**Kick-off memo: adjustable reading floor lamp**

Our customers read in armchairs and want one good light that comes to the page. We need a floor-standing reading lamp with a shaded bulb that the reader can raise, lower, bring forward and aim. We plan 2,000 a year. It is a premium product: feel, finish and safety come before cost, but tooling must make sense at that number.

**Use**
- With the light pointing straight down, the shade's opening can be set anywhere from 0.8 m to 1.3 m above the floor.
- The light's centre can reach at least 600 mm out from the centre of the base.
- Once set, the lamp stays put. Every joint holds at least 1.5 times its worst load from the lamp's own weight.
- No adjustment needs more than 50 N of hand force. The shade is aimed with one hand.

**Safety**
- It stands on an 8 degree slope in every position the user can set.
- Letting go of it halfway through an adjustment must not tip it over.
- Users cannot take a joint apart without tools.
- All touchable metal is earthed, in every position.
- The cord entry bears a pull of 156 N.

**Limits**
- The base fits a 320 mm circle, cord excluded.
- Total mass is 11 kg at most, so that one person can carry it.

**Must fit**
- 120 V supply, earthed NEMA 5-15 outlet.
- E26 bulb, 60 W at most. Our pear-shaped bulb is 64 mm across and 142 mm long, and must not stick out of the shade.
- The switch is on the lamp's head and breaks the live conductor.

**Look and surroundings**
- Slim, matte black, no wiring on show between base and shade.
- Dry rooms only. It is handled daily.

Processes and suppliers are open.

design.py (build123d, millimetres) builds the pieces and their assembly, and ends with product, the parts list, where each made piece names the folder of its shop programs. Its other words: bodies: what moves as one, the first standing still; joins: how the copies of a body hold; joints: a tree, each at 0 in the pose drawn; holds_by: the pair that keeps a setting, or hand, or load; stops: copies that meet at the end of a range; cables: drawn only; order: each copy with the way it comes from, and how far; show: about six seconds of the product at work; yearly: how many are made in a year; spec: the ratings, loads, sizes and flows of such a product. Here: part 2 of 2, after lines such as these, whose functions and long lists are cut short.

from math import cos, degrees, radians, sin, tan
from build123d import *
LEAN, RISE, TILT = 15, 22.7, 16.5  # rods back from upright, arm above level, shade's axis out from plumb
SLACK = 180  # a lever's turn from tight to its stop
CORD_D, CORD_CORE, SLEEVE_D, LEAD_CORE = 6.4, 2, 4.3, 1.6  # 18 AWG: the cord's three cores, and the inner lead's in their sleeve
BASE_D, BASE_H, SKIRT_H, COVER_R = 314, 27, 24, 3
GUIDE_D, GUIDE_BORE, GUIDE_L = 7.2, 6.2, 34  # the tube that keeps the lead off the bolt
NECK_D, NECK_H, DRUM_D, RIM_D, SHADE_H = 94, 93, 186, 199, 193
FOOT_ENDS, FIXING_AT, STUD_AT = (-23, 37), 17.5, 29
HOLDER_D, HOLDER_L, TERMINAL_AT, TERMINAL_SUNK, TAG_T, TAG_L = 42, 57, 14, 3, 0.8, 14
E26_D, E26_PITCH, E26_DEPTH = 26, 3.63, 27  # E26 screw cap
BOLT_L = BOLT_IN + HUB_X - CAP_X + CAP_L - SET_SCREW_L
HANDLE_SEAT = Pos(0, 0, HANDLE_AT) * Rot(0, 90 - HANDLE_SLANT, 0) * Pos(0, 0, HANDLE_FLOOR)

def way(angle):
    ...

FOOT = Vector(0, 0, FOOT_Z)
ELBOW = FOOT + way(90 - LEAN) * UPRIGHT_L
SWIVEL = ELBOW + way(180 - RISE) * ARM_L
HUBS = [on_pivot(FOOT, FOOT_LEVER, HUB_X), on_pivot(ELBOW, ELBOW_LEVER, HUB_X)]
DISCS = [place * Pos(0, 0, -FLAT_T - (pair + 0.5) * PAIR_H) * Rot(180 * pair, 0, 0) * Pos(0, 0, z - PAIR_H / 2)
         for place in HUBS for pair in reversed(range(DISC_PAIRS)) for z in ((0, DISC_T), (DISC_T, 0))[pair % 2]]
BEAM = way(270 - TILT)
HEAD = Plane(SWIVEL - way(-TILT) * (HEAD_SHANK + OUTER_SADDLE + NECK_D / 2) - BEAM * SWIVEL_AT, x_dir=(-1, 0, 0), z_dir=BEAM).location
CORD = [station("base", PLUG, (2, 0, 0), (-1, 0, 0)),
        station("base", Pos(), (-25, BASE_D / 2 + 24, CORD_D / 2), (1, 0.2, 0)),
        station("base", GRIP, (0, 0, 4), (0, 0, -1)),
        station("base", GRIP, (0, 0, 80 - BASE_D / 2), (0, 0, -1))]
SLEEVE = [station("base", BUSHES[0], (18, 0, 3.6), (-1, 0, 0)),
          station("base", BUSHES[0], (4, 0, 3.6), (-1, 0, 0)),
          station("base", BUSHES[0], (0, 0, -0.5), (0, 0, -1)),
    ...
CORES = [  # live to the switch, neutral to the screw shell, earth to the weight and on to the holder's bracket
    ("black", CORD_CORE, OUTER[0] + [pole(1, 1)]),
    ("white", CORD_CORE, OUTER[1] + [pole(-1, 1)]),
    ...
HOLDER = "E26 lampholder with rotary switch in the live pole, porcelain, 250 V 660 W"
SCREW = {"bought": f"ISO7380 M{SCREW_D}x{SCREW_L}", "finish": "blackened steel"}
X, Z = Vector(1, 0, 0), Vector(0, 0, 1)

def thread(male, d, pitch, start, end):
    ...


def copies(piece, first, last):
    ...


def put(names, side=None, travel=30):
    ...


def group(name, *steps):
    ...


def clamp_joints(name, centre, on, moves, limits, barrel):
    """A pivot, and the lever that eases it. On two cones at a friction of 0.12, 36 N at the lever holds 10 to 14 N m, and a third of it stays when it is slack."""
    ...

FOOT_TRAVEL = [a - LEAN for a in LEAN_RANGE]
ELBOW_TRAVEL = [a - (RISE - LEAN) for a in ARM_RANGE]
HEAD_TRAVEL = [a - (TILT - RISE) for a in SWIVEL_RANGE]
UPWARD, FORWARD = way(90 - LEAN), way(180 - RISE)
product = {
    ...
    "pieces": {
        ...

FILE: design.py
        "Switched lampholder": {"bought": HOLDER, "material": "porcelain", "finish": "white porcelain", "grams": 75,
                                "threads": [thread(False, E26_D, E26_PITCH, [0, 0, HOLDER_L], [0, 0, HOLDER_L - E26_DEPTH]),
                                            *[thread(False, 3, 0.5, [x, 0, 0], [x, 0, 8]) for x in (-FIXING_AT, FIXING_AT)]]},
        "Switch knob": {"bought": HOLDER, "material": "bakelite", "finish": "black plastic", "grams": 3},
        "Holder screw": SCREW, "Guard screw": SCREW, "Block screw": SCREW,

        # It bites through the coat, and so earths the shade to the bracket
        "Shade lock washer": {"bought": "toothed lock washer DIN 6797 A, 3.2", "material": "steel", "finish": "blackened steel"},
        "Terminal block": {"bought": "two-pole screw terminal block with wire protectors, 2.5 mm2, finger-safe", "material": "PA6", "finish": "white plastic"},
        "Clinch nut": {"bought": "CLINCH M3"},
        "Earth stud": {"bought": "STUD M4x10"},
        "Earth tag": {"bought": "toothed ring terminal M4 for the earth core", "material": "brass", "finish": "brass"},
        "Earth screw": {"bought": "ISO7380 M4x8"},
        "Earth washer": {"bought": "ISO7089 M4"},
        "Earth nut": {"bought": "ISO4032 M4"},
        "Bulb": {"bought": "LED filament bulb ST64 E26 120 V 7 W", "material": "glass", "finish": "clear", "grams": 45,
                 "threads": [thread(True, E26_D, E26_PITCH, [0, 0, 5], [0, 0, 27])]},
        "Strain relief": {"bought": "snap-in cord grommet and clamp with an anti-rotation key, for an 11 mm hole", "material": "PA6", "finish": "black plastic"},
        "Wire bush": {"bought": "barbed push-in nylon wire bush for a 7 mm hole", "material": "PA6", "finish": "black plastic"},
        "Plug": {"bought": "mains plug NEMA 5-15P 125 V, earthed, with a 3 A fuse in the live pole, moulded on an 18 AWG three-core cord for 105 C", "material": "PVC", "finish": "black plastic", "grams": 30},
    },
    "bodies": {
        "base": ["Base cover-1"],
        "upright": [f"{piece}-{n}" for n in (1, 2) for piece in ("Rod", "Cord cheek", "Lever cheek", "Stop pin", "Flat washer")]
                   + ["Stop pin-3"] + copies("Friction cone", 1, 4) + copies("Spring washer", 1, len(DISCS)),
        **{f"{name} lever": [f"{piece}-{n}" for piece in ("Lever hub", "Lever handle", "Clamp bolt", "Stop cap", "Set screw with thread lock")]
           for n, name in enumerate(("foot", "elbow"), 1)},
        "arm": ["Elbow barrel-1", "Guide tube-2", "Arm-1", "Arm end-1", "Wire bush-3", "Arm swivel-1"],
        "head": ["Head swivel-1", "Outer saddle-1", "Shade-1", "Inner saddle-1", "Lock washer-1", "Lamp nut-1", "Wire bush-2",
                 "Holder bracket-1", "Flanged nipple-1", "Ring nut-1", "Terminal cover-1", "Switched lampholder-1", *copies("Holder screw", 1, 3),
                 "Shade lock washer-1", "Clinch nut-1", "Earth stud-1", "Earth tag-1", "Earth washer-1", "Earth nut-1", "Bulb-1"],
        "knob": ["Switch knob-1"],
    },
    "joins": [
        ["Stem-1", "Foot barrel-1", "braze"], ["Stem-1", "Collar-1", "braze"], ["Key pin-1", "Collar-1", "press"],
        ["Arm-1", "Elbow barrel-1", "braze"], ["Arm-1", "Arm end-1", "braze"],
        *[[f"{piece}-{n}", f"Lever hub-{n}", "braze"] for n in (1, 2) for piece in ("Lever handle", "Clamp bolt")],
        *[["Rod-1", f"Cord cheek-{n}", "solder"] for n in (1, 2)],
        *[["Rod-2", f"Lever cheek-{n}", "solder"] for n in (1, 2)],
        *[[f"Stop pin-{n}", f"Lever cheek-{n}", "press"] for n in (1, 2)], ["Stop pin-3", "Lever cheek-1", "press"],
        *[[copy, "Holder bracket-1", "press"] for copy in ("Clinch nut-1", "Earth stud-1", "Flanged nipple-1")],
        *[[f"Wire bush-{n}", seat, "press"] for n, seat in enumerate(("Stem-1", "Head swivel-1", "Arm end-1"), 1)],
        ["Floor pad-1", "Wire guard-1", "glue"], ["Strain relief-1", "Base cover-1", "snap"],
    ],
    "joints": [
        *clamp_joints("foot", FOOT, "base", "upright", FOOT_TRAVEL, ["Friction cone-2", "Foot barrel-1"]),
        *clamp_joints("elbow", ELBOW, "upright", "arm", ELBOW_TRAVEL, ["Friction cone-4", "Elbow barrel-1"]),
        {"name": "tilt", "type": "hinge", "on": "arm", "moves": "head", "at": SWIVEL, "axis": -X, "range": HEAD_TRAVEL,
         "holds_by": ["Head swivel-1", "Arm swivel-1"]},
        # The knob clicks round one way only, on and off by quarter turns
        {"name": "switch", "type": "hinge", "on": "head", "moves": "knob", "at": HEAD.position, "axis": BEAM,
         "holds_by": ["Switch knob-1", "Switched lampholder-1"]},
    ],
    "stops": [
        *[{"joint": "foot", "at": at, "between": ["Stop pin-1", "Foot barrel-1"]} for at in FOOT_TRAVEL],
        *[{"joint": "elbow", "at": at, "between": ["Stop pin-2", "Elbow barrel-1"]} for at in ELBOW_TRAVEL],
        *[{"joint": "tilt", "at": at, "between": ["Arm swivel-1", "Head swivel-1"]} for at in HEAD_TRAVEL],
        *[{"joint": f"{name} lever", "at": SLACK, "between": [f"Stop cap-{n}", f"Cord cheek-{n}"]} for n, name in enumerate(("foot", "elbow"), 1)],
    ],
    "cables": [{"d": CORD_D, "finish": "black plastic", "through": CORD}, {"d": SLEEVE_D, "finish": "black silicone", "through": SLEEVE},
               *[{"d": d, "finish": f"{colour} plastic", "through": through} for colour, d, through in CORES]],
    "order": [
        group("collar", put("Collar-1"), put("Key pin-1", Z)),
        # Brazed in jigs, then coated
        group("post", put("Foot barrel-1"), put("Stem-1", -Z), put("@collar", -Z)),
        group("arm", put("Elbow barrel-1"), put("Arm-1", FORWARD), put("Arm end-1", FORWARD)),
        *[group(f"lever {n}", put(f"Lever hub-{n}"), put(f"Lever handle-{n}", (place * HANDLE_SEAT).z_axis.direction), put(f"Clamp bolt-{n}", -X))
          for n, place in enumerate(HUBS, 1)],
        group("cord rod", put("Rod-1"), put("Cord cheek-1", -UPWARD), put("Cord cheek-2", UPWARD)),
        group("lever rod", put("Rod-2"), put("Lever cheek-1", -UPWARD), put("Lever cheek-2", UPWARD), put("Stop pin-1, Stop pin-2, Stop pin-3", -X)),
        group("guard", put("Wire guard-1"), put("Floor pad-1", -Z)),
        # The lampholder is wired to the inner lead on the bench; the lead's other end is bare
        group("holder", put("Holder bracket-1"), put("Earth stud-1", BEAM), put("Clinch nut-1", BEAM), put("Flanged nipple-1", BEAM),
              put("Terminal cover-1", BEAM), put("Switched lampholder-1, Switch knob-1", BEAM, 60), put("Holder screw-1, Holder screw-2", -BEAM),
              put("Earth tag-1", -BEAM), put("Earth washer-1", -BEAM), put("Earth nut-1", -BEAM)),
        put("@arm"), put("Guide tube-2", -X, GUIDE_L), put("Wire bush-3", FORWARD), put("Arm swivel-1, Head swivel-1", FORWARD),
        put("Outer saddle-1", -way(-TILT)), put("Shade-1", -way(-TILT)),
        *[{"put": [copy], "path": [way(-TILT) * -25, BEAM * SHADE_H]} for copy in ("Inner saddle-1", "Lock washer-1", "Lamp nut-1", "Wire bush-2")],
        # The lead is drawn down through swivel and arm, then through the cord rod and the post while their chambers are open
        put("@holder", BEAM, SHADE_H + 40), put("Shade lock washer-1", -BEAM), put("Holder screw-3", -BEAM), put("Ring nut-1", -BEAM),
        put("Friction cone-3", -X), put("@cord rod", -X), put("Friction cone-1", X), put("Guide tube-1", X), put("@post", X, 50),
        put("Friction cone-2, Friction cone-4", X), put("@lever rod", X),
        *[put(copy, X) for copy in copies("Spring washer", 1, len(DISCS))], put("Flat washer-1, Flat washer-2", X),
        # The bolts pass inside the guide tubes. Each cap is locked against its cheek with the lever slack
        put("@lever 1", X, BOLT_L), put("@lever 2", X, BOLT_L), put("Stop cap-1, Stop cap-2", -X),
        put("Set screw with thread lock-1, Set screw with thread lock-2", -X),
        put("Base cover-1", -Z), put("Weight-1", -Z), put("Post lock washer-1", -Z), put("Post nut-1", -Z), put("Wire bush-1", -Z),
        # The cord's bare end comes in through the skirt, and meets the lead in the weight's pocket
        put("Plug-1", Z), put("Strain relief-1", [0, 1, 0]), put("Terminal block-1", -Z), put("Block screw-1", -Z),

        put("Earth tag-2", -Z), put("Earth tag-3", -Z), put("Earth screw-1", -Z),
        put("@guard", -Z), put(", ".join(copies("Guard screw", 1, 4)), -Z), put("Bulb-1", BEAM, SHADE_H),
    ],
    "show": [
        {"move": {"switch": 90}, "seconds": 0.5}, {"light": True, "seconds": 0.5},
        {"move": {"foot lever": SLACK, "elbow lever": SLACK}, "seconds": 0.6},
        {"move": {"foot": -18, "elbow": -15}, "seconds": 1.6},
        {"move": {"foot lever": 0, "elbow lever": 0}, "seconds": 0.6},
        {"move": {"tilt": 34}, "seconds": 1.2}, {"move": {"tilt": 15}, "seconds": 1},
    ],
    # 60 W is the largest bulb that the lamp is rated for
    "spec": {"volts": 120, "watts": 60, "size": [BASE_D, None, 1475], "grams": 10300,
             "loads": [{"on": "Strain relief-1", "newtons": 156, "way": [0, 1, 0]}]},  # the pull that the cord must bear
}
